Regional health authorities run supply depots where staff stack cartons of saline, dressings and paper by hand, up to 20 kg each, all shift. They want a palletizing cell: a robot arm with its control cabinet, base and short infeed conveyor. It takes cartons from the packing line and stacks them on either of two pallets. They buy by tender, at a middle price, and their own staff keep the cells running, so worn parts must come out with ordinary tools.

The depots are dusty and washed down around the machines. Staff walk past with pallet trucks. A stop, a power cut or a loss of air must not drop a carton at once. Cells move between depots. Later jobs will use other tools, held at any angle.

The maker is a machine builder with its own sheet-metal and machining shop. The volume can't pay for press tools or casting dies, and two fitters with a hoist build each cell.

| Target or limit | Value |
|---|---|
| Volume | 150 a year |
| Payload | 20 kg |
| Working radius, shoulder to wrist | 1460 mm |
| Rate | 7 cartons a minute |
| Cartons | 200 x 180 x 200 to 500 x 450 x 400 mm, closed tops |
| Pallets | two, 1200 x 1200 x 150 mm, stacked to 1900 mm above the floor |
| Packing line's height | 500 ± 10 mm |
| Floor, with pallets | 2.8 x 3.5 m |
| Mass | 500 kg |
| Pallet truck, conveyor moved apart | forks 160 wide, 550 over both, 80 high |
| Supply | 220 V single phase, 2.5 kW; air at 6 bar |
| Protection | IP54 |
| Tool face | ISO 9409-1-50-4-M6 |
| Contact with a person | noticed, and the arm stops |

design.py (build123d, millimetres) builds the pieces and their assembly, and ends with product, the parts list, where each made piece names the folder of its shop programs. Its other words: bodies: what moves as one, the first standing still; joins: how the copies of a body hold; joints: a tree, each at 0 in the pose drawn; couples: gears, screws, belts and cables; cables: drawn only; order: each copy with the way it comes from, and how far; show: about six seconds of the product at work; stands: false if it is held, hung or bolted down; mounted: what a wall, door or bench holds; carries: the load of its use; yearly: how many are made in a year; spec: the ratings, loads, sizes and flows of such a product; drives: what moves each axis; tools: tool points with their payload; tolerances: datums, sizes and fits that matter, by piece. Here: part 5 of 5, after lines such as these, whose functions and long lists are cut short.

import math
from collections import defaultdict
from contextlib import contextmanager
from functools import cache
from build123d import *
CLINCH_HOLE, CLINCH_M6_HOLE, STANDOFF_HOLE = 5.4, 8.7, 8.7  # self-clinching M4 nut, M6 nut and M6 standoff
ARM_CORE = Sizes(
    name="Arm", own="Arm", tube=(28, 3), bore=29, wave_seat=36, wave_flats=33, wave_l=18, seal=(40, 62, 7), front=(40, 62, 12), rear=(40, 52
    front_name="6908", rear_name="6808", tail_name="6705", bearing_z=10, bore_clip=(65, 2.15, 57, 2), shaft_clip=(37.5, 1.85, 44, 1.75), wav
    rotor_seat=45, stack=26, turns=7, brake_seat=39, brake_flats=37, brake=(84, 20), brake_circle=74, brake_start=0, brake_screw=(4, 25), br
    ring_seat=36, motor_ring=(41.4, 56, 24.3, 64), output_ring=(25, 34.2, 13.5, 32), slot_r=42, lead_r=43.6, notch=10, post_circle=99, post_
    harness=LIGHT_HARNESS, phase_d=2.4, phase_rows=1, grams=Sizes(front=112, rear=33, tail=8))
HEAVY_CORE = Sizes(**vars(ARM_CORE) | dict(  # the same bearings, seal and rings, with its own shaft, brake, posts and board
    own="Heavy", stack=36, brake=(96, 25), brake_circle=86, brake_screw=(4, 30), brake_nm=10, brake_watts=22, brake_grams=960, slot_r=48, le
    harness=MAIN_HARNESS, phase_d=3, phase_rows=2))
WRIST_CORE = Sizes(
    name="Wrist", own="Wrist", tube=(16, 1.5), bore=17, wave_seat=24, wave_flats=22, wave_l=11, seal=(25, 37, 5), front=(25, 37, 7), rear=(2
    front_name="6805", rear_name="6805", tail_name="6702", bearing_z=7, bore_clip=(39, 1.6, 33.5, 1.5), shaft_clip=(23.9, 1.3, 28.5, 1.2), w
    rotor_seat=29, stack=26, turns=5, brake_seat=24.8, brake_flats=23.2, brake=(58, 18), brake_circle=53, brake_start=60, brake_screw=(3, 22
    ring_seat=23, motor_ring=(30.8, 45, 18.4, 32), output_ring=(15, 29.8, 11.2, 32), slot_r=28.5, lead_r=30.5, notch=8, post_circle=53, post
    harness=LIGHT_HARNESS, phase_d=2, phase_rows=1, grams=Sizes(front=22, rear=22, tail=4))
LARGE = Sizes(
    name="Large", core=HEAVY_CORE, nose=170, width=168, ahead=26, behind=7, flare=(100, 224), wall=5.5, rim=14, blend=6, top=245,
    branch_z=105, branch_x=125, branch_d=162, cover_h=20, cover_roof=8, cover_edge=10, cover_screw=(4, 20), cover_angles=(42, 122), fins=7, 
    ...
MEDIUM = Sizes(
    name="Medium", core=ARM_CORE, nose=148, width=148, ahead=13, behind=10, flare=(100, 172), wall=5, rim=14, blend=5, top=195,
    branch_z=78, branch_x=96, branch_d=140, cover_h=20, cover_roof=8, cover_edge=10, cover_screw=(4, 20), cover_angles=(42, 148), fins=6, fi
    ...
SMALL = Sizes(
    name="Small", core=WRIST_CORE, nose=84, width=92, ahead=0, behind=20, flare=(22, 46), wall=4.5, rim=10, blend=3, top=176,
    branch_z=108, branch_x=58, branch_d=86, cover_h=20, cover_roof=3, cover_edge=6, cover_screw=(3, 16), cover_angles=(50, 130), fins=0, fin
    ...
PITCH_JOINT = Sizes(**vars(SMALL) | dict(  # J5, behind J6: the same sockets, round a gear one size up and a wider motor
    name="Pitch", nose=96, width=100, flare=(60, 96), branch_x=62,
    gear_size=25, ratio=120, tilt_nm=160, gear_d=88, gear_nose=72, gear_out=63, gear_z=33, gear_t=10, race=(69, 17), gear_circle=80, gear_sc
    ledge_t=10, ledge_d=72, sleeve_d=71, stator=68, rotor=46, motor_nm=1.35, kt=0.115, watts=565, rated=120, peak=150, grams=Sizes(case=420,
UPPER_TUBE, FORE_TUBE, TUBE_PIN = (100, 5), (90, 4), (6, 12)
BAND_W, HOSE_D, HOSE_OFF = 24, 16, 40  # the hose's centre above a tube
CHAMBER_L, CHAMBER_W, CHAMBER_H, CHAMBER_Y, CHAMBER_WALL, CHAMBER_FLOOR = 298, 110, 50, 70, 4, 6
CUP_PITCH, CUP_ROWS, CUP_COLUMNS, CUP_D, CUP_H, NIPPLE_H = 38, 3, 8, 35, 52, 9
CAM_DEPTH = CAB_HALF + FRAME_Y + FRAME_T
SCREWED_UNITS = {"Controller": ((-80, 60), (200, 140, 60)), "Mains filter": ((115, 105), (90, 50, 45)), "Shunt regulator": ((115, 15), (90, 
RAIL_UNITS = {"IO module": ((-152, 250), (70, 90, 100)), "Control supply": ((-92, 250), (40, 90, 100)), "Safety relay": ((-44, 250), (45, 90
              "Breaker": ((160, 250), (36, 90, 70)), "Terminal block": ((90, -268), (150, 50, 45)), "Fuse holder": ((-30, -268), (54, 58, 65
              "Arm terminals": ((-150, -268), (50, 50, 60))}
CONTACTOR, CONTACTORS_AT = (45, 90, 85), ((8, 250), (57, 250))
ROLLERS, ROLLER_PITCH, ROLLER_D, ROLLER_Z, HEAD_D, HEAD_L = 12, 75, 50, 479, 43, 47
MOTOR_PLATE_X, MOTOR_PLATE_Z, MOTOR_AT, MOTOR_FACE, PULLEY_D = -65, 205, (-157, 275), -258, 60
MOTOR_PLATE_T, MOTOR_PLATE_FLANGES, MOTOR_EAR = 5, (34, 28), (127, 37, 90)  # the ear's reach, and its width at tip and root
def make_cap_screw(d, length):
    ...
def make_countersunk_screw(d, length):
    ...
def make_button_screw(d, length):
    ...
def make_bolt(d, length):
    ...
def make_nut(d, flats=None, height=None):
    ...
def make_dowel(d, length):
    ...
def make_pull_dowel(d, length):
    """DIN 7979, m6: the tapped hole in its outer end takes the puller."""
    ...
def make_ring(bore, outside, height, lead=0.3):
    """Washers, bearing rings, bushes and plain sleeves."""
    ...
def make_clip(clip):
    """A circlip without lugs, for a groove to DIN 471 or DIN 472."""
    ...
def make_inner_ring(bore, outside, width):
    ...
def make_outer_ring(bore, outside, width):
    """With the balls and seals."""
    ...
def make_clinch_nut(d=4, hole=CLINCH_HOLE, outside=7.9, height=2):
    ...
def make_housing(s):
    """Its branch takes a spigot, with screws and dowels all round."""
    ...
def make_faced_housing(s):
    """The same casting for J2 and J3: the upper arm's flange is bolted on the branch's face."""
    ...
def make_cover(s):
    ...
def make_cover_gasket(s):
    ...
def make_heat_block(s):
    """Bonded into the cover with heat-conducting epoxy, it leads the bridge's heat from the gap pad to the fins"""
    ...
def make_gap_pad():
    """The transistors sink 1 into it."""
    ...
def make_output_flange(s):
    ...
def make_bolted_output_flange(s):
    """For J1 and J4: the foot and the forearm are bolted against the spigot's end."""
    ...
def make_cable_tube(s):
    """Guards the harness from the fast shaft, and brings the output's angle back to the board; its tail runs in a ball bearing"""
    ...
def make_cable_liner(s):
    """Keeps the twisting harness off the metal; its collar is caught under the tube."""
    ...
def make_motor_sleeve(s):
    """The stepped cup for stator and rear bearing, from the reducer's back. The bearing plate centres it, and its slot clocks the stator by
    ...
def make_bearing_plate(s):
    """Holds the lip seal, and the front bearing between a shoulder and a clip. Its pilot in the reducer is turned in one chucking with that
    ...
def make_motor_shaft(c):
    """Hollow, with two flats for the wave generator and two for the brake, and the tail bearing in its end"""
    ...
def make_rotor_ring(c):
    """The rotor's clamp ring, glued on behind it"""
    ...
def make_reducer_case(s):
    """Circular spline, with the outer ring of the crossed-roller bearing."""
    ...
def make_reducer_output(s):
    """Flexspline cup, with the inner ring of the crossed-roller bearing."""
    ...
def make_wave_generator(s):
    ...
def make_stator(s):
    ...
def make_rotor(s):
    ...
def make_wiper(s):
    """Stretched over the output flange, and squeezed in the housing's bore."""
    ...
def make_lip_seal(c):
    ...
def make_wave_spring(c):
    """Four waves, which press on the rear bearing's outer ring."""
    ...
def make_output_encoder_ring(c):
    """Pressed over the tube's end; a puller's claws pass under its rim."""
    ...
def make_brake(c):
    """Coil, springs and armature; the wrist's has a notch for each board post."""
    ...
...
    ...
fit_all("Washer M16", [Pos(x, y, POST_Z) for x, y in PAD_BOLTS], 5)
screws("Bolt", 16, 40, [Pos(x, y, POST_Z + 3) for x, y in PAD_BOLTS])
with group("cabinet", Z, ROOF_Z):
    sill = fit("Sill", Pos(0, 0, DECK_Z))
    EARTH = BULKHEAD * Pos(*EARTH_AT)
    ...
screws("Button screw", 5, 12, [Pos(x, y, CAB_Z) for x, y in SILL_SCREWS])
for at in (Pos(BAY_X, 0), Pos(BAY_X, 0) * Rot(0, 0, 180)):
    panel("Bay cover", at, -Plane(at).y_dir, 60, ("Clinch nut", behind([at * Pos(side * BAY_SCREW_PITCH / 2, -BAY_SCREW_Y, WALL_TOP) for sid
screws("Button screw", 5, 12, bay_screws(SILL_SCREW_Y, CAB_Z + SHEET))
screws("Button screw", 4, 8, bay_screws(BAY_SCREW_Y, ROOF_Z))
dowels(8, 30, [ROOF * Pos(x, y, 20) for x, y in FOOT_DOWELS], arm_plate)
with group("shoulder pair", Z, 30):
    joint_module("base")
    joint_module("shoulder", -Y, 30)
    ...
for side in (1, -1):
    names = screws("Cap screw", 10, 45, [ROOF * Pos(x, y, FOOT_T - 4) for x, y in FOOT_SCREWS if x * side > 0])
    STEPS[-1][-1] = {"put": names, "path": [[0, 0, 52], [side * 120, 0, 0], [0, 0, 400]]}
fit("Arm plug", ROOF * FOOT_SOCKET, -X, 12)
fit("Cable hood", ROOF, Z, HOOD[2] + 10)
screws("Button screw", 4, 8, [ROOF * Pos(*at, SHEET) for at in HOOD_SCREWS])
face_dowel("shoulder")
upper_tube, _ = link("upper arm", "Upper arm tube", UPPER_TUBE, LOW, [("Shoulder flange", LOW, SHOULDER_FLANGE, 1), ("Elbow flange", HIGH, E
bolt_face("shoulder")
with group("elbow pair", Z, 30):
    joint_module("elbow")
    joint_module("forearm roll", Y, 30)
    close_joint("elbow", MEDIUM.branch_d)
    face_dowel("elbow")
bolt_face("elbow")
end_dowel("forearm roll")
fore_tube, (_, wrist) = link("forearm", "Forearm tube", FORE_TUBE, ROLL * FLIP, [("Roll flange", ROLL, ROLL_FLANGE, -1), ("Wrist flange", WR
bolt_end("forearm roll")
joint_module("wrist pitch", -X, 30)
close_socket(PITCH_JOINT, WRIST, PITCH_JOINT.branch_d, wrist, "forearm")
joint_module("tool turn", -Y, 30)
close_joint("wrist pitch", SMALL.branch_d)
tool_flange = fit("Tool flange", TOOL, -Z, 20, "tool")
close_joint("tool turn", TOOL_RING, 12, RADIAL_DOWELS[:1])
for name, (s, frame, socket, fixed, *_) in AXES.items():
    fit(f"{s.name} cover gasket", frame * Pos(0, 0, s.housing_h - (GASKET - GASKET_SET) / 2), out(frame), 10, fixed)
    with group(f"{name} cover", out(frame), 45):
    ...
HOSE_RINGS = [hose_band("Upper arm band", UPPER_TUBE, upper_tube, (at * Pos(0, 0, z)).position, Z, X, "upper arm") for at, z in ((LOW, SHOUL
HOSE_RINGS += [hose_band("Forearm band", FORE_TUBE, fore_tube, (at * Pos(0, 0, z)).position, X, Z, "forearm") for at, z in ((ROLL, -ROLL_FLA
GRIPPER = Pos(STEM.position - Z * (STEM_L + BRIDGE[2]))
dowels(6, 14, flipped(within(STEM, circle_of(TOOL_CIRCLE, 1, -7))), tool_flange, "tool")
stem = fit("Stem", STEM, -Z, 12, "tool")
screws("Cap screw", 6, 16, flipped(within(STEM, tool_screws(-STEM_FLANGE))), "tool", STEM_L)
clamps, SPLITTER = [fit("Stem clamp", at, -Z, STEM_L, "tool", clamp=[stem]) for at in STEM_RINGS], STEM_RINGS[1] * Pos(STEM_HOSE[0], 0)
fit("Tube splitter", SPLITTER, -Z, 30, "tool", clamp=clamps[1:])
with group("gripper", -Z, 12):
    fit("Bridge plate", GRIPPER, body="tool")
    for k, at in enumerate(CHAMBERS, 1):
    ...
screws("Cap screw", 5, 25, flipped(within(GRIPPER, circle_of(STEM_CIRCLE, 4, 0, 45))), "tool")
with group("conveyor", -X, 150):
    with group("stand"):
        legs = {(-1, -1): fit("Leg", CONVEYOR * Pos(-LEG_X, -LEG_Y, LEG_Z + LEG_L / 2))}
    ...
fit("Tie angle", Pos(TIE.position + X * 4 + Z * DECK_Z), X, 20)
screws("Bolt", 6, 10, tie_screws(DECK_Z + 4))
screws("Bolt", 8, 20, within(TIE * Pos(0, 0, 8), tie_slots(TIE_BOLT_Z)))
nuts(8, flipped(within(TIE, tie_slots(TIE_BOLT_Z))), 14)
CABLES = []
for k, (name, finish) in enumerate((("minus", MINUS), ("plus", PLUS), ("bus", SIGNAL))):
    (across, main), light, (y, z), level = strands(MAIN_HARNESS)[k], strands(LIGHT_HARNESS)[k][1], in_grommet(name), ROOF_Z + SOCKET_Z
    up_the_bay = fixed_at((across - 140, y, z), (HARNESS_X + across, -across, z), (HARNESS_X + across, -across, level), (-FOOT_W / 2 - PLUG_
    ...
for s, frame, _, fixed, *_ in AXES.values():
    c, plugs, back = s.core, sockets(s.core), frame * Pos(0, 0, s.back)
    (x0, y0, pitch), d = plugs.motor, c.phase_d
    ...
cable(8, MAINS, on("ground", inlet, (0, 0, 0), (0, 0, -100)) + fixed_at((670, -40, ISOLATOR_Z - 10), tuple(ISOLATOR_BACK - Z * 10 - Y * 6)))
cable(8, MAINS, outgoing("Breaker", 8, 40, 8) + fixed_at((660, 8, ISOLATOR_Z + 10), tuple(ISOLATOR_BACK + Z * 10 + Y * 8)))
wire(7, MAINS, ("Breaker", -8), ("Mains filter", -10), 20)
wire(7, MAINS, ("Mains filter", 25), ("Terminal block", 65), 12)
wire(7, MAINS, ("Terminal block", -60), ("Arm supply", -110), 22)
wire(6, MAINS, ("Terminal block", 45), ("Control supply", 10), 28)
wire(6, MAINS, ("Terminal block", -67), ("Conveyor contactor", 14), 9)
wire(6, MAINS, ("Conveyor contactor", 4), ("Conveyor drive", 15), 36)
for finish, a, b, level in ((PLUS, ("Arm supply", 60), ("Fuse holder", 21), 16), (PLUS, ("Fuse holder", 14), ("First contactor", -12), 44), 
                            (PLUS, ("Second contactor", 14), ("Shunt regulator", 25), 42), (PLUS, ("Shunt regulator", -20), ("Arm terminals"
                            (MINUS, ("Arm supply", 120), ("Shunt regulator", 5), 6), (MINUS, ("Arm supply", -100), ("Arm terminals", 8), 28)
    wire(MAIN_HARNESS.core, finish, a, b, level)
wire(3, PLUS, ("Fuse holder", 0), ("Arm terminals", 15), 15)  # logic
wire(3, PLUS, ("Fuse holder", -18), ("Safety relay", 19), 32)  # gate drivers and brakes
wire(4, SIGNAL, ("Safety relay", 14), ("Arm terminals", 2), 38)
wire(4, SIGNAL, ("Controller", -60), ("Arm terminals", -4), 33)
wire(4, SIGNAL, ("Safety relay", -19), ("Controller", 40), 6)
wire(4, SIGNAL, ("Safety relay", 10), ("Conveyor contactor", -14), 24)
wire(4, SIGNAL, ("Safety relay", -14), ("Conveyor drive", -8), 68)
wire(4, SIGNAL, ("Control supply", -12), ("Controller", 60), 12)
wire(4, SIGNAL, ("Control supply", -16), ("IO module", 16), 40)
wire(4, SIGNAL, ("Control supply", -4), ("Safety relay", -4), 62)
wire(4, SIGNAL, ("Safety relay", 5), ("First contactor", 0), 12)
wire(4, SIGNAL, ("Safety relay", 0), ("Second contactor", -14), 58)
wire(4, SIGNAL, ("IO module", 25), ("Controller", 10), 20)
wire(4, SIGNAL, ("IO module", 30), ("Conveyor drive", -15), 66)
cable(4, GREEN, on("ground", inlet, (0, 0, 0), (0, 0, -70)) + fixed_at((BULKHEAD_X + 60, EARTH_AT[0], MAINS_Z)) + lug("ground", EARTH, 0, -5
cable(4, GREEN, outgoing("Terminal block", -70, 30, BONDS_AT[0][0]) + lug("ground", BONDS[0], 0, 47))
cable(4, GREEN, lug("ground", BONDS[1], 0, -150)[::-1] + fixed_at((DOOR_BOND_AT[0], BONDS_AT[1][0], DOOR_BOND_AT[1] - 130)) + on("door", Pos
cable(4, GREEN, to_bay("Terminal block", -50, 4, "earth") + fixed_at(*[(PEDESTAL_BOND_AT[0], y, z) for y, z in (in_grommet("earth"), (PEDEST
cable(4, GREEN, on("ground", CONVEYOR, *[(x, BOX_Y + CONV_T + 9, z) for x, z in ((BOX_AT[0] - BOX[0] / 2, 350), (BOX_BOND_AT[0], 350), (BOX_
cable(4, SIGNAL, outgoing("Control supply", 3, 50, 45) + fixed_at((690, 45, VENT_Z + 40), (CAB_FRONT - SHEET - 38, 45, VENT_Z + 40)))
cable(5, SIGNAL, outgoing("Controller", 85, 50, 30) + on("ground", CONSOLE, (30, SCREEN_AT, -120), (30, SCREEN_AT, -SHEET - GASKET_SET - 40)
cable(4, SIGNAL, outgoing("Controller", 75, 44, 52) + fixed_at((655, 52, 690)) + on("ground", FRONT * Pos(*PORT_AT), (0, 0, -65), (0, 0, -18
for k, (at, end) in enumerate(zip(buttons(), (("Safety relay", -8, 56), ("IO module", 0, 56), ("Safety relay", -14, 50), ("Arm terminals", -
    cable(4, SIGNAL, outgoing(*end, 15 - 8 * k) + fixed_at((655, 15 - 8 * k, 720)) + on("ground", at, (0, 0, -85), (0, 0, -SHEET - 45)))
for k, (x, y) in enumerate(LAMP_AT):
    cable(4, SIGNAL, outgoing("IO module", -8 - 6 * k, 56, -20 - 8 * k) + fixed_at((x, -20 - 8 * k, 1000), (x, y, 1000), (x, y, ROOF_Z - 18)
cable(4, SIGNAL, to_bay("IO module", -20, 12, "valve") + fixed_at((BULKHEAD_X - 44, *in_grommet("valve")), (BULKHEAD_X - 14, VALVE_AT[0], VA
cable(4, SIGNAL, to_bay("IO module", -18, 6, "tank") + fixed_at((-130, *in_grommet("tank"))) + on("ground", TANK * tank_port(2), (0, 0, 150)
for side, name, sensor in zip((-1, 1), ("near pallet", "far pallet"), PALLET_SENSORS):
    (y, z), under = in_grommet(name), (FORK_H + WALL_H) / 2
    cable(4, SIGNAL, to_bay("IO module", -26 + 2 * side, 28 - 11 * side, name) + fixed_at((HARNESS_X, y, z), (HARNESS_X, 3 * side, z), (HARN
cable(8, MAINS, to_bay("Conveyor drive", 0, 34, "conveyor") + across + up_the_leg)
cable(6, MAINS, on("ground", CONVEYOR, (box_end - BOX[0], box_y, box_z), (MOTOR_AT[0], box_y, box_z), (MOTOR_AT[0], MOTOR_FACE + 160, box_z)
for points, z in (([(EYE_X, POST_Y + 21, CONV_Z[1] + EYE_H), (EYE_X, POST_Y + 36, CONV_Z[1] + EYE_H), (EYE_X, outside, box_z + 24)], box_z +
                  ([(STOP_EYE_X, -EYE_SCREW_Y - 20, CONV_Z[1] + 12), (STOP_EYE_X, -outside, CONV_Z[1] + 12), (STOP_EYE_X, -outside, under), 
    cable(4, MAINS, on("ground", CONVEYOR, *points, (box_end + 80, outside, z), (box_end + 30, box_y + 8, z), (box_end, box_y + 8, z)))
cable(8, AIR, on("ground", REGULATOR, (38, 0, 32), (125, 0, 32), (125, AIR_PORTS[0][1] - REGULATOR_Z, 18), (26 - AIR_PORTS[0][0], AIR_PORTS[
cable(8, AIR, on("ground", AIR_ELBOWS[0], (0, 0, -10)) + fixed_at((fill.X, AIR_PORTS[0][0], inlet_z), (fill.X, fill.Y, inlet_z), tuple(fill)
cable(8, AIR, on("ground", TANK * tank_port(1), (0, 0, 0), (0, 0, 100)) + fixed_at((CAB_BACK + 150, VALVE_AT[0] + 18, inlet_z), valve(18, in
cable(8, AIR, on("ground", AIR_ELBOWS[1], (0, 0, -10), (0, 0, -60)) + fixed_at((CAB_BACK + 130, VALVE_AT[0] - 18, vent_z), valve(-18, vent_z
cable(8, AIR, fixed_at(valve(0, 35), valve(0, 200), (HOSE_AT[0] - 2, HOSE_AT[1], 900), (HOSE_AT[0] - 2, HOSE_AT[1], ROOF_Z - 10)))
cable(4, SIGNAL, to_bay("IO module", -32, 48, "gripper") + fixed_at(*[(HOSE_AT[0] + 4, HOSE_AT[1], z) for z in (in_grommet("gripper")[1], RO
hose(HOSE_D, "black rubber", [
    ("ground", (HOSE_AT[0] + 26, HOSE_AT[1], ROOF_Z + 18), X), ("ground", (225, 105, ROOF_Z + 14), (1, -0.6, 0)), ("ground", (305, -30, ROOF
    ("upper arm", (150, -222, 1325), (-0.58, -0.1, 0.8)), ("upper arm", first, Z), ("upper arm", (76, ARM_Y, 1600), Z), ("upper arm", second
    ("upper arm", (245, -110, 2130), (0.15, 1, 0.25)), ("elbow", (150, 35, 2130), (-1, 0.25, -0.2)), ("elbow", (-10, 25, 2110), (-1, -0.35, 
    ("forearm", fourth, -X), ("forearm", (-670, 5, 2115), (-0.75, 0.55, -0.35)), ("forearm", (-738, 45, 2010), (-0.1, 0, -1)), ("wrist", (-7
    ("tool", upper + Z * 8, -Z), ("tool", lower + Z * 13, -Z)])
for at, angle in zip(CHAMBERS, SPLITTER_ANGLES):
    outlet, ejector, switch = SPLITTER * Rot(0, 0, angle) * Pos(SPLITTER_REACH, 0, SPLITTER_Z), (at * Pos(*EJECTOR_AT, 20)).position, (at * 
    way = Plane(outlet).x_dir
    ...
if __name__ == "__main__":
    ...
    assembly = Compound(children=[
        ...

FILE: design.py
        *[at * make_nut(20, 24, 4) for at in PLACES["Lock nut M20"]],  # Lock nut M20
        *[at * make_elbow_fitting(20, HOSE_D) for at in PLACES["Hose elbow"]],  # Hose elbow
        *[at * make_panel_device(LAMP_HEAD) for at in PLACES["Lamp base"]],  # Lamp base
        *[at * make_lamp_dome() for at in PLACES["Lamp dome"]],  # Lamp dome
        *[at * make_nut(22, 26, 4) for at in PLACES["Lock nut M22"]],  # Lock nut M22
        *[at * make_fascia() for at in PLACES["Fascia"]],  # Fascia
        *[at * make_screen_gasket() for at in PLACES["Screen gasket"]],  # Screen gasket
        *[at * make_touchscreen() for at in PLACES["Touchscreen"]],  # Touchscreen
        *[at * make_button_screw(4, 12) for at in PLACES["Button screw M4x12"]],  # Button screw M4x12
        *[at * make_panel_device(STOP_HEAD) for at in PLACES["Stop button"]],  # Stop button
        *[at * make_contact_block() for at in PLACES["Contact block"]],  # Contact block
        *[at * make_panel_device(BUTTON_HEAD) for at in PLACES["Push button"]],  # Push button
        *[at * make_isolator_handle() for at in PLACES["Isolator handle"]],  # Isolator handle
        *[at * make_contact_block() for at in PLACES["Isolator"]],  # Isolator
        *[at * make_panel_device(PORT_HEAD) for at in PLACES["Service port"]],  # Service port
        *[at * make_panel_device(INLET_HEAD, 16, 12) for at in PLACES["Mains inlet"]],  # Mains inlet
        *[at * make_fan() for at in PLACES["Fan"]],  # Fan
        *[at * make_vent_grille() for at in PLACES["Vent grille"]],  # Vent grille
        *[at * make_button_screw(4, 16) for at in PLACES["Button screw M4x16"]],  # Button screw M4x16
        *[at * make_backplate() for at in PLACES["Backplate"]],  # Backplate
        *[at * make_mounting_rail() for at in PLACES["Mounting rail"]],  # Mounting rail
        *[at * make_button_screw(4, 6) for at in PLACES["Button screw M4x6"]],  # Button screw M4x6
        *[at * make_screwed_unit(SCREWED_UNITS["Controller"][1]) for at in PLACES["Controller"]],  # Controller
        *[at * make_screwed_unit(SCREWED_UNITS["Mains filter"][1]) for at in PLACES["Mains filter"]],  # Mains filter
        *[at * make_screwed_unit(SCREWED_UNITS["Shunt regulator"][1]) for at in PLACES["Shunt regulator"]],  # Shunt regulator
        *[at * make_screwed_unit(SCREWED_UNITS["Arm supply"][1]) for at in PLACES["Arm supply"]],  # Arm supply
        *[at * make_rail_unit(RAIL_UNITS["IO module"][1]) for at in PLACES["IO module"]],  # IO module
        *[at * make_rail_unit(RAIL_UNITS["Control supply"][1]) for at in PLACES["Control supply"]],  # Control supply
        *[at * make_rail_unit(RAIL_UNITS["Safety relay"][1]) for at in PLACES["Safety relay"]],  # Safety relay
        *[at * make_rail_unit(RAIL_UNITS["Conveyor drive"][1]) for at in PLACES["Conveyor drive"]],  # Conveyor drive
        *[at * make_rail_unit(RAIL_UNITS["Breaker"][1]) for at in PLACES["Breaker"]],  # Breaker
        *[at * make_rail_unit(RAIL_UNITS["Terminal block"][1]) for at in PLACES["Terminal block"]],  # Terminal block
        *[at * make_rail_unit(RAIL_UNITS["Fuse holder"][1]) for at in PLACES["Fuse holder"]],  # Fuse holder
        *[at * make_rail_unit(RAIL_UNITS["Conveyor contactor"][1]) for at in PLACES["Conveyor contactor"]],  # Conveyor contactor
        *[at * make_rail_unit(RAIL_UNITS["Arm terminals"][1]) for at in PLACES["Arm terminals"]],  # Arm terminals
        *[at * make_rail_unit(CONTACTOR) for at in PLACES["Contactor"]],  # Contactor
        *[at * make_button_screw(6, 12) for at in PLACES["Button screw M6x12"]],  # Button screw M6x12
        *[at * make_door_gasket() for at in PLACES["Door gasket"]],  # Door gasket
        *[at * make_button_screw(5, 12) for at in PLACES["Button screw M5x12"]],  # Button screw M5x12
        *[at * make_bay_cover() for at in PLACES["Bay cover"]],  # Bay cover
        *[at * make_door() for at in PLACES["Door"]],  # Door
        *[at * make_panel_device(LOCK_HEAD, 22, CAM_DEPTH - 0.1, 13.1) for at in PLACES["Lock housing"]],  # Lock housing
        *[at * make_lock_spindle() for at in PLACES["Lock spindle"]],  # Lock spindle
        *[at * make_lock_cam() for at in PLACES["Lock cam"]],  # Lock cam
        *[at * make_ring(4.3, 12, 1, 0) for at in PLACES["Wide washer"]],  # Wide washer
        *[at * make_hinge_leaf(-1) for at in PLACES["Frame leaf"]],  # Frame leaf
        *[at * make_hinge_leaf(1) for at in PLACES["Door leaf"]],  # Door leaf
        *[at * make_button_screw(4, 10) for at in PLACES["Button screw M4x10"]],  # Button screw M4x10
        *[at * make_dowel(8, 30) for at in PLACES["Dowel 8x30"]],  # Dowel 8x30
        *[at * make_housing(LARGE) for at in PLACES["Large housing"]],  # Large housing
        *[at * make_dowel(4, 24) for at in PLACES["Dowel 4x24"]],  # Dowel 4x24
        *[at * make_motor_sleeve(LARGE) for at in PLACES["Large motor sleeve"]],  # Large motor sleeve
        *[at * make_stator(LARGE) for at in PLACES["Large stator"]],  # Large stator
        *[at * make_wave_spring(ARM_CORE) for at in PLACES["Arm wave spring"]],  # Arm wave spring
        *[at * make_bearing_plate(LARGE) for at in PLACES["Large bearing plate"]],  # Large bearing plate
        *[at * make_inner_ring(*ARM_CORE.front) for at in PLACES["Arm front bearing inner ring"]],  # Arm front bearing inner ring
        *[at * make_outer_ring(*ARM_CORE.front) for at in PLACES["Arm front bearing outer ring"]],  # Arm front bearing outer ring
        *[at * make_clip(ARM_CORE.bore_clip) for at in PLACES["Arm bore clip"]],  # Arm bore clip
        *[at * make_motor_shaft(HEAVY_CORE) for at in PLACES["Heavy motor shaft"]],  # Heavy motor shaft

        *[at * make_rotor(LARGE) for at in PLACES["Large rotor"]],  # Large rotor
        *[at * make_rotor_ring(ARM_CORE) for at in PLACES["Arm rotor ring"]],  # Arm rotor ring
        *[at * make_inner_ring(*ARM_CORE.rear) for at in PLACES["Arm rear bearing inner ring"]],  # Arm rear bearing inner ring
        *[at * make_outer_ring(*ARM_CORE.rear) for at in PLACES["Arm rear bearing outer ring"]],  # Arm rear bearing outer ring
        *[at * make_inner_ring(*ARM_CORE.tail) for at in PLACES["Arm tail bearing inner ring"]],  # Arm tail bearing inner ring
        *[at * make_outer_ring(*ARM_CORE.tail) for at in PLACES["Arm tail bearing outer ring"]],  # Arm tail bearing outer ring
        *[at * make_clip(ARM_CORE.shaft_clip) for at in PLACES["Arm shaft clip"]],  # Arm shaft clip
        *[at * make_lip_seal(ARM_CORE) for at in PLACES["Arm lip seal"]],  # Arm lip seal
        *[at * make_wave_generator(LARGE) for at in PLACES["Large wave generator"]],  # Large wave generator
        *[at * make_clip(ARM_CORE.wave_clip) for at in PLACES["Arm wave clip"]],  # Arm wave clip
        *[at * make_reducer_case(LARGE) for at in PLACES["Large reducer case"]],  # Large reducer case
        *[at * make_reducer_output(LARGE) for at in PLACES["Large reducer output"]],  # Large reducer output
        *[at * make_cap_screw(6, 70) for at in PLACES["Cap screw M6x70"]],  # Cap screw M6x70
        *[at * make_dowel(5, 12) for at in PLACES["Dowel 5x12"]],  # Dowel 5x12
        *[at * make_bolted_output_flange(LARGE) for at in PLACES["Base output flange"]],  # Base output flange
        *[at * make_wiper(LARGE) for at in PLACES["Large wiper"]],  # Large wiper
        *[at * make_cable_tube(LARGE) for at in PLACES["Large cable tube"]],  # Large cable tube
        *[at * make_cable_liner(LARGE) for at in PLACES["Large cable liner"]],  # Large cable liner
        *[at * make_cap_screw(12, 30) for at in PLACES["Cap screw M12x30"]],  # Cap screw M12x30
        *[at * make_brake(HEAVY_CORE) for at in PLACES["Heavy brake"]],  # Heavy brake
        *[at * make_brake_disc(HEAVY_CORE) for at in PLACES["Heavy brake disc"]],  # Heavy brake disc
        *[at * make_cap_screw(4, 30) for at in PLACES["Cap screw M4x30"]],  # Cap screw M4x30
        *[at * make_motor_encoder_ring(ARM_CORE) for at in PLACES["Arm motor encoder ring"]],  # Arm motor encoder ring
        *[at * make_output_encoder_ring(ARM_CORE) for at in PLACES["Arm output encoder ring"]],  # Arm output encoder ring
        *[at * make_board_post(HEAVY_CORE) for at in PLACES["Heavy board post"]],  # Heavy board post
        *[at * make_drive_board(HEAVY_CORE) for at in PLACES["Heavy drive board"]],  # Heavy drive board
        *[at * make_cap_screw(3, 6) for at in PLACES["Cap screw M3x6"]],  # Cap screw M3x6
        *[at * make_harness_grip(HEAVY_CORE) for at in PLACES["Heavy harness grip"]],  # Heavy harness grip
        *[at * make_faced_housing(LARGE) for at in PLACES["Shoulder housing"]],  # Shoulder housing
        *[at * make_output_flange(LARGE) for at in PLACES["Large output flange"]],  # Large output flange
        *[at * make_pull_dowel(8, 28) for at in PLACES["Pull dowel 8x28"]],  # Pull dowel 8x28
        *[at * make_countersunk_screw(6, 25) for at in PLACES["Countersunk screw M6x25"]],  # Countersunk screw M6x25
        *[at * make_foot() for at in PLACES["Foot"]],  # Foot
        *[at * make_arm_socket() for at in PLACES["Arm socket"]],  # Arm socket
        *[at * make_lid_gasket() for at in PLACES["Lid gasket"]],  # Lid gasket
        *[at * make_foot_lid() for at in PLACES["Foot lid"]],  # Foot lid
        *[at * make_cap_screw(3, 8) for at in PLACES["Cap screw M3x8"]],  # Cap screw M3x8
        *[at * make_cap_screw(8, 25) for at in PLACES["Cap screw M8x25"]],  # Cap screw M8x25
        *[at * make_cap_screw(10, 45) for at in PLACES["Cap screw M10x45"]],  # Cap screw M10x45
        *[at * make_arm_plug() for at in PLACES["Arm plug"]],  # Arm plug
        *[at * make_cable_hood() for at in PLACES["Cable hood"]],  # Cable hood
        *[at * make_upper_arm_tube() for at in PLACES["Upper arm tube"]],  # Upper arm tube
        *[at * make_shoulder_flange() for at in PLACES["Shoulder flange"]],  # Shoulder flange
        *[at * make_dowel(6, 12) for at in PLACES["Dowel 6x12"]],  # Dowel 6x12
        *[at * make_elbow_flange() for at in PLACES["Elbow flange"]],  # Elbow flange
        *[at * make_countersunk_screw(6, 20) for at in PLACES["Countersunk screw M6x20"]],  # Countersunk screw M6x20
        *[at * make_faced_housing(MEDIUM) for at in PLACES["Elbow housing"]],  # Elbow housing
        *[at * make_motor_sleeve(MEDIUM) for at in PLACES["Medium motor sleeve"]],  # Medium motor sleeve
        *[at * make_stator(MEDIUM) for at in PLACES["Medium stator"]],  # Medium stator
        *[at * make_bearing_plate(MEDIUM) for at in PLACES["Medium bearing plate"]],  # Medium bearing plate
        *[at * make_motor_shaft(ARM_CORE) for at in PLACES["Arm motor shaft"]],  # Arm motor shaft
        *[at * make_rotor(MEDIUM) for at in PLACES["Medium rotor"]],  # Medium rotor
        *[at * make_wave_generator(MEDIUM) for at in PLACES["Medium wave generator"]],  # Medium wave generator
        *[at * make_reducer_case(MEDIUM) for at in PLACES["Medium reducer case"]],  # Medium reducer case
        *[at * make_reducer_output(MEDIUM) for at in PLACES["Medium reducer output"]],  # Medium reducer output
        *[at * make_cap_screw(5, 35) for at in PLACES["Cap screw M5x35"]],  # Cap screw M5x35
        *[at * make_output_flange(MEDIUM) for at in PLACES["Medium output flange"]],  # Medium output flange
        *[at * make_wiper(MEDIUM) for at in PLACES["Medium wiper"]],  # Medium wiper
        *[at * make_cable_tube(MEDIUM) for at in PLACES["Medium cable tube"]],  # Medium cable tube
        *[at * make_cable_liner(MEDIUM) for at in PLACES["Medium cable liner"]],  # Medium cable liner
        *[at * make_cap_screw(10, 25) for at in PLACES["Cap screw M10x25"]],  # Cap screw M10x25
        *[at * make_brake(ARM_CORE) for at in PLACES["Arm brake"]],  # Arm brake
        *[at * make_brake_disc(ARM_CORE) for at in PLACES["Arm brake disc"]],  # Arm brake disc
        *[at * make_cap_screw(4, 25) for at in PLACES["Cap screw M4x25"]],  # Cap screw M4x25
        *[at * make_board_post(ARM_CORE) for at in PLACES["Arm board post"]],  # Arm board post
        *[at * make_drive_board(ARM_CORE) for at in PLACES["Arm drive board"]],  # Arm drive board
        *[at * make_harness_grip(ARM_CORE) for at in PLACES["Arm harness grip"]],  # Arm harness grip
        *[at * make_housing(MEDIUM) for at in PLACES["Medium housing"]],  # Medium housing
        *[at * make_bolted_output_flange(MEDIUM) for at in PLACES["Roll output flange"]],  # Roll output flange
        *[at * make_pull_dowel(6, 24) for at in PLACES["Pull dowel 6x24"]],  # Pull dowel 6x24
        *[at * make_countersunk_screw(5, 25) for at in PLACES["Countersunk screw M5x25"]],  # Countersunk screw M5x25
        *[at * make_countersunk_screw(5, 16) for at in PLACES["Countersunk screw M5x16"]],  # Countersunk screw M5x16
        *[at * make_forearm_tube() for at in PLACES["Forearm tube"]],  # Forearm tube
        *[at * make_roll_flange() for at in PLACES["Roll flange"]],  # Roll flange
        *[at * make_wrist_flange() for at in PLACES["Wrist flange"]],  # Wrist flange
        *[at * make_cap_screw(6, 20) for at in PLACES["Cap screw M6x20"]],  # Cap screw M6x20
        *[at * make_housing(PITCH_JOINT) for at in PLACES["Pitch housing"]],  # Pitch housing
        *[at * make_dowel(3, 18) for at in PLACES["Dowel 3x18"]],  # Dowel 3x18
        *[at * make_motor_sleeve(PITCH_JOINT) for at in PLACES["Pitch motor sleeve"]],  # Pitch motor sleeve
        *[at * make_stator(PITCH_JOINT) for at in PLACES["Pitch stator"]],  # Pitch stator
        *[at * make_wave_spring(WRIST_CORE) for at in PLACES["Wrist wave spring"]],  # Wrist wave spring
        *[at * make_bearing_plate(PITCH_JOINT) for at in PLACES["Pitch bearing plate"]],  # Pitch bearing plate
        *[at * make_inner_ring(*WRIST_CORE.front) for at in PLACES["Wrist front bearing inner ring"]],  # Wrist front bearing inner ring
        *[at * make_outer_ring(*WRIST_CORE.front) for at in PLACES["Wrist front bearing outer ring"]],  # Wrist front bearing outer ring
        *[at * make_clip(WRIST_CORE.bore_clip) for at in PLACES["Wrist bore clip"]],  # Wrist bore clip
        *[at * make_motor_shaft(WRIST_CORE) for at in PLACES["Wrist motor shaft"]],  # Wrist motor shaft
        *[at * make_rotor(PITCH_JOINT) for at in PLACES["Pitch rotor"]],  # Pitch rotor
        *[at * make_rotor_ring(WRIST_CORE) for at in PLACES["Wrist rotor ring"]],  # Wrist rotor ring
        *[at * make_inner_ring(*WRIST_CORE.rear) for at in PLACES["Wrist rear bearing inner ring"]],  # Wrist rear bearing inner ring
        *[at * make_outer_ring(*WRIST_CORE.rear) for at in PLACES["Wrist rear bearing outer ring"]],  # Wrist rear bearing outer ring
        *[at * make_inner_ring(*WRIST_CORE.tail) for at in PLACES["Wrist tail bearing inner ring"]],  # Wrist tail bearing inner ring
        *[at * make_outer_ring(*WRIST_CORE.tail) for at in PLACES["Wrist tail bearing outer ring"]],  # Wrist tail bearing outer ring
        *[at * make_clip(WRIST_CORE.shaft_clip) for at in PLACES["Wrist shaft clip"]],  # Wrist shaft clip
        *[at * make_lip_seal(WRIST_CORE) for at in PLACES["Wrist lip seal"]],  # Wrist lip seal
        *[at * make_wave_generator(PITCH_JOINT) for at in PLACES["Pitch wave generator"]],  # Pitch wave generator
        *[at * make_clip(WRIST_CORE.wave_clip) for at in PLACES["Wrist wave clip"]],  # Wrist wave clip
        *[at * make_reducer_case(PITCH_JOINT) for at in PLACES["Pitch reducer case"]],  # Pitch reducer case
        *[at * make_reducer_output(PITCH_JOINT) for at in PLACES["Pitch reducer output"]],  # Pitch reducer output
        *[at * make_dowel(3, 8) for at in PLACES["Dowel 3x8"]],  # Dowel 3x8
        *[at * make_output_flange(PITCH_JOINT) for at in PLACES["Pitch output flange"]],  # Pitch output flange
        *[at * make_wiper(PITCH_JOINT) for at in PLACES["Pitch wiper"]],  # Pitch wiper
        *[at * make_cable_tube(PITCH_JOINT) for at in PLACES["Pitch cable tube"]],  # Pitch cable tube
        *[at * make_cable_liner(PITCH_JOINT) for at in PLACES["Pitch cable liner"]],  # Pitch cable liner
        *[at * make_cap_screw(6, 16) for at in PLACES["Cap screw M6x16"]],  # Cap screw M6x16
        *[at * make_brake(WRIST_CORE) for at in PLACES["Wrist brake"]],  # Wrist brake
        *[at * make_brake_disc(WRIST_CORE) for at in PLACES["Wrist brake disc"]],  # Wrist brake disc
        *[at * make_cap_screw(3, 22) for at in PLACES["Cap screw M3x22"]],  # Cap screw M3x22
        *[at * make_motor_encoder_ring(WRIST_CORE) for at in PLACES["Wrist motor encoder ring"]],  # Wrist motor encoder ring
        *[at * make_output_encoder_ring(WRIST_CORE) for at in PLACES["Wrist output encoder ring"]],  # Wrist output encoder ring
        *[at * make_board_post(WRIST_CORE) for at in PLACES["Wrist board post"]],  # Wrist board post
        *[at * make_drive_board(WRIST_CORE) for at in PLACES["Wrist drive board"]],  # Wrist drive board
        *[at * make_harness_grip(WRIST_CORE) for at in PLACES["Wrist harness grip"]],  # Wrist harness grip
        *[at * make_pull_dowel(4, 18) for at in PLACES["Pull dowel 4x18"]],  # Pull dowel 4x18
        *[at * make_countersunk_screw(4, 20) for at in PLACES["Countersunk screw M4x20"]],  # Countersunk screw M4x20
        *[at * make_housing(SMALL) for at in PLACES["Small housing"]],  # Small housing
        *[at * make_motor_sleeve(SMALL) for at in PLACES["Small motor sleeve"]],  # Small motor sleeve
        *[at * make_stator(SMALL) for at in PLACES["Small stator"]],  # Small stator
        *[at * make_bearing_plate(SMALL) for at in PLACES["Small bearing plate"]],  # Small bearing plate
        *[at * make_rotor(SMALL) for at in PLACES["Small rotor"]],  # Small rotor
        *[at * make_wave_generator(SMALL) for at in PLACES["Small wave generator"]],  # Small wave generator
        *[at * make_reducer_case(SMALL) for at in PLACES["Small reducer case"]],  # Small reducer case
        *[at * make_reducer_output(SMALL) for at in PLACES["Small reducer output"]],  # Small reducer output
        *[at * make_cap_screw(3, 30) for at in PLACES["Cap screw M3x30"]],  # Cap screw M3x30
        *[at * make_output_flange(SMALL) for at in PLACES["Small output flange"]],  # Small output flange
        *[at * make_wiper(SMALL) for at in PLACES["Small wiper"]],  # Small wiper
        *[at * make_cable_tube(SMALL) for at in PLACES["Small cable tube"]],  # Small cable tube
        *[at * make_cable_liner(SMALL) for at in PLACES["Small cable liner"]],  # Small cable liner
        *[at * make_cap_screw(4, 16) for at in PLACES["Cap screw M4x16"]],  # Cap screw M4x16
        *[at * make_tool_flange() for at in PLACES["Tool flange"]],  # Tool flange
        *[at * make_pull_dowel(4, 12) for at in PLACES["Pull dowel 4x12"]],  # Pull dowel 4x12
        *[at * make_countersunk_screw(4, 12) for at in PLACES["Countersunk screw M4x12"]],  # Countersunk screw M4x12
        *[at * make_cover_gasket(LARGE) for at in PLACES["Large cover gasket"]],  # Large cover gasket
        *[at * make_cover(LARGE) for at in PLACES["Large cover"]],  # Large cover
        *[at * make_heat_block(LARGE) for at in PLACES["Large heat block"]],  # Large heat block
        *[at * make_gap_pad() for at in PLACES["Gap pad"]],  # Gap pad
        *[at * make_cap_screw(4, 20) for at in PLACES["Cap screw M4x20"]],  # Cap screw M4x20
        *[at * make_cover_gasket(MEDIUM) for at in PLACES["Medium cover gasket"]],  # Medium cover gasket
        *[at * make_cover(MEDIUM) for at in PLACES["Medium cover"]],  # Medium cover
        *[at * make_heat_block(MEDIUM) for at in PLACES["Medium heat block"]],  # Medium heat block
        *[at * make_cover_gasket(PITCH_JOINT) for at in PLACES["Pitch cover gasket"]],  # Pitch cover gasket
        *[at * make_cover(PITCH_JOINT) for at in PLACES["Pitch cover"]],  # Pitch cover
        *[at * make_cap_screw(3, 16) for at in PLACES["Cap screw M3x16"]],  # Cap screw M3x16
        *[at * make_cover_gasket(SMALL) for at in PLACES["Small cover gasket"]],  # Small cover gasket
        *[at * make_cover(SMALL) for at in PLACES["Small cover"]],  # Small cover
        *[at * make_hose_band(UPPER_TUBE) for at in PLACES["Upper arm band"]],  # Upper arm band
        *[at * make_hose_holder() for at in PLACES["Hose holder"]],  # Hose holder
        *[at * make_hose_band(FORE_TUBE) for at in PLACES["Forearm band"]],  # Forearm band
        *[at * make_dowel(6, 14) for at in PLACES["Dowel 6x14"]],  # Dowel 6x14
        *[at * make_stem() for at in PLACES["Stem"]],  # Stem
        *[at * make_stem_clamp() for at in PLACES["Stem clamp"]],  # Stem clamp
        *[at * make_tube_splitter() for at in PLACES["Tube splitter"]],  # Tube splitter
        *[at * make_bridge_plate() for at in PLACES["Bridge plate"]],  # Bridge plate
        *[at * make_vacuum_chamber() for at in PLACES["Vacuum chamber"]],  # Vacuum chamber
        *[at * make_cap_gasket() for at in PLACES["Cap gasket"]],  # Cap gasket
        *[at * make_chamber_cap() for at in PLACES["Chamber cap"]],  # Chamber cap
        *[at * make_ejector() for at in PLACES["Ejector"]],  # Ejector
        *[at * make_vacuum_switch() for at in PLACES["Vacuum switch"]],  # Vacuum switch
        *[at * make_cup_nipple() for at in PLACES["Cup nipple"]],  # Cup nipple
        *[at * make_cup() for at in PLACES["Cup"]],  # Cup
        *[at * make_cap_screw(5, 25) for at in PLACES["Cap screw M5x25"]],  # Cap screw M5x25
        *[at * make_leg() for at in PLACES["Leg"]],  # Leg
        *[at * make_cross_rail() for at in PLACES["Cross rail"]],  # Cross rail
        *[at * make_long_rail() for at in PLACES["Long rail"]],  # Long rail
        *[at * make_tie_plate() for at in PLACES["Tie plate"]],  # Tie plate
        *[at * make_leg_plate() for at in PLACES["Leg plate"]],  # Leg plate
        *[at * make_leg_plug() for at in PLACES["Leg plug"]],  # Leg plug
        *[at * make_nut(16) for at in PLACES["Nut M16"]],  # Nut M16
        *[at * make_levelling_foot() for at in PLACES["Levelling foot"]],  # Levelling foot
        *[at * make_side_frame() for at in PLACES["Side frame"]],  # Side frame
        *[at * make_clinch_nut(6, CLINCH_M6_HOLE, 11, 4) for at in PLACES["Frame clinch nut"]],  # Frame clinch nut
        *[at * make_finger_guard() for at in PLACES["Finger guard"]],  # Finger guard
        *[at * make_roller_head() for at in PLACES["Roller head"]],  # Roller head
        *[at * make_roller_axle() for at in PLACES["Roller axle"]],  # Roller axle
        *[at * make_roller_tube() for at in PLACES["Roller tube"]],  # Roller tube
        *[at * make_belt(ROLLER_PITCH, HEAD_D, HEAD_D) for at in PLACES["Roller belt"]],  # Roller belt
        *[at * make_tie_bar() for at in PLACES["Tie bar"]],  # Tie bar
        *[at * make_end_stop() for at in PLACES["End stop"]],  # End stop
        *[at * make_nip_strip() for at in PLACES["Nip strip"]],  # Nip strip
        *[at * make_button_screw(8, 16) for at in PLACES["Button screw M8x16"]],  # Button screw M8x16
        *[at * make_button_screw(6, 16) for at in PLACES["Button screw M6x16"]],  # Button screw M6x16
        *[at * make_motor_plate() for at in PLACES["Motor plate"]],  # Motor plate
        *[at * make_grommet(MOTOR_PLATE_T) for at in PLACES["Plate grommet"]],  # Plate grommet
        *[at * make_motor_bracket() for at in PLACES["Motor bracket"]],  # Motor bracket
        *[at * make_gearmotor() for at in PLACES["Gearmotor"]],  # Gearmotor
        *[at * make_gearmotor_shaft() for at in PLACES["Gearmotor shaft"]],  # Gearmotor shaft
        *[at * make_motor_pulley() for at in PLACES["Motor pulley"]],  # Motor pulley
        *[at * make_threaded_rod(6, 10) for at in PLACES["Set screw"]],  # Set screw
        *[at * make_guard_post() for at in PLACES["Guard post"]],  # Guard post
        *[at * make_bolt(6, 10) for at in PLACES["Bolt M6x10"]],  # Bolt M6x10
        *[at * make_cap_screw(6, 10) for at in PLACES["Cap screw M6x10"]],  # Cap screw M6x10
        *[at * make_box_plate() for at in PLACES["Box plate"]],  # Box plate
        *[at * make_junction_box() for at in PLACES["Junction box"]],  # Junction box
        *[at * make_belt(DRIVE_SPAN, PULLEY_D, HEAD_D) for at in PLACES["Drive belt"]],  # Drive belt
        *[at * make_belt_guard() for at in PLACES["Belt guard"]],  # Belt guard
        *[at * make_bolt(6, 12) for at in PLACES["Bolt M6x12"]],  # Bolt M6x12
        *[at * make_guide_post() for at in PLACES["Guide post"]],  # Guide post
        *[at * make_bolt(6, 16) for at in PLACES["Bolt M6x16"]],  # Bolt M6x16
        *[at * make_guide_rail() for at in PLACES["Guide rail"]],  # Guide rail
        *[at * make_threaded_rod(10, 100) for at in PLACES["Threaded rod M10x100"]],  # Threaded rod M10x100
        *[at * make_guide_strip() for at in PLACES["Guide strip"]],  # Guide strip
        *[at * make_countersunk_screw(5, 20) for at in PLACES["Countersunk screw M5x20"]],  # Countersunk screw M5x20
        *[at * make_threaded_rod(10, 230) for at in PLACES["Threaded rod M10x230"]],  # Threaded rod M10x230
        *[at * make_sensor_bracket() for at in PLACES["Sensor bracket"]],  # Sensor bracket
        *[at * make_panel_device(SENSOR_HEAD, 18, 24) for at in PLACES["Carton sensor"]],  # Carton sensor
        *[at * make_stop_sensor() for at in PLACES["Stop sensor"]],  # Stop sensor
        *[at * make_cap_screw(6, 25) for at in PLACES["Cap screw M6x25"]],  # Cap screw M6x25
        *[at * make_tie_angle() for at in PLACES["Tie angle"]],  # Tie angle
        *[at * make_bolt(8, 20) for at in PLACES["Bolt M8x20"]],  # Bolt M8x20
        *[at * make_nut(8) for at in PLACES["Nut M8"]],  # Nut M8
    ])

product = {
    "name": "Palletizing cell, 20 kg, 1460 mm",
    "yearly": 150,
    "pieces": PIECES,
    "bodies": BODIES,
    "joins": JOINS,
    "joints": JOINTS,
    "couples": COUPLES,
    "drives": DRIVES,
    # With the gripper level the cups reach 1400 from J1 on a pallet's first layer, and 1010 at the top of a 1900 stack.
    # The wrist is rated for 120 N m about J5: a full carton whose centre lies more than 90 under the cups is tilted by 60 degrees at most.
    "tools": [{"on": "Bridge plate-1", "at": list(GRIPPER.position - Z * (CHAMBER_H + CUP_H)), "payload_kg": 20}],
    # The two pieces of a socket are screwed together bare, reamed through for their dowels and marked as a pair; the holes are listed with each piece
    "tolerances": {"together": [["Large housing", "Large output flange"], ["Medium housing", "Medium output flange"], ["Pitch housing", "Wrist flange"], ["Small housing", "Pitch output flange"],
                                ["Tool flange", "Small output flange"]]},
    "cables": CABLES,
    "order": STEPS[0],
    "show": [
        {"move": {"conveyor": 720, "base": 3, "shoulder": -50, "elbow": -6, "wrist pitch": 56}, "seconds": 1.4},
        {"move": {"shoulder": -22, "elbow": -2, "wrist pitch": 24}, "seconds": 0.8},
        {"move": {"base": 100, "tool turn": 80, "shoulder": -45, "elbow": -4, "wrist pitch": 49}, "seconds": 1.3},
        {"move": {"shoulder": -72, "elbow": 3, "wrist pitch": 69}, "seconds": 0.8},
        {"move": {"shoulder": -10, "elbow": 0, "wrist pitch": 10}, "seconds": 1},
        {"move": {"base": -90, "tool turn": -90, "shoulder": -40, "elbow": 45, "forearm roll": 30, "wrist pitch": -5}, "seconds": 2.2},
        {"move": {"base": 0, "tool turn": 0, "shoulder": 0, "elbow": 0, "forearm roll": 0, "wrist pitch": 0}, "seconds": 1.2}],
    "carries": [{"on": ["Vacuum chamber-1", "Vacuum chamber-2"], "newtons": 200}, {"on": [f"Roller tube-{k}" for k in (10, 11, 12)], "newtons": 200}],
    "mounted": [f"Floor bracket-{k}" for k in range(1, 5)],
    "stands": False,
    "spec": {"grams": 430000, "volts": 220, "watts": 2500, "ip": 54, "mates": [["Tool flange-1", "PCD 50"]]},
}
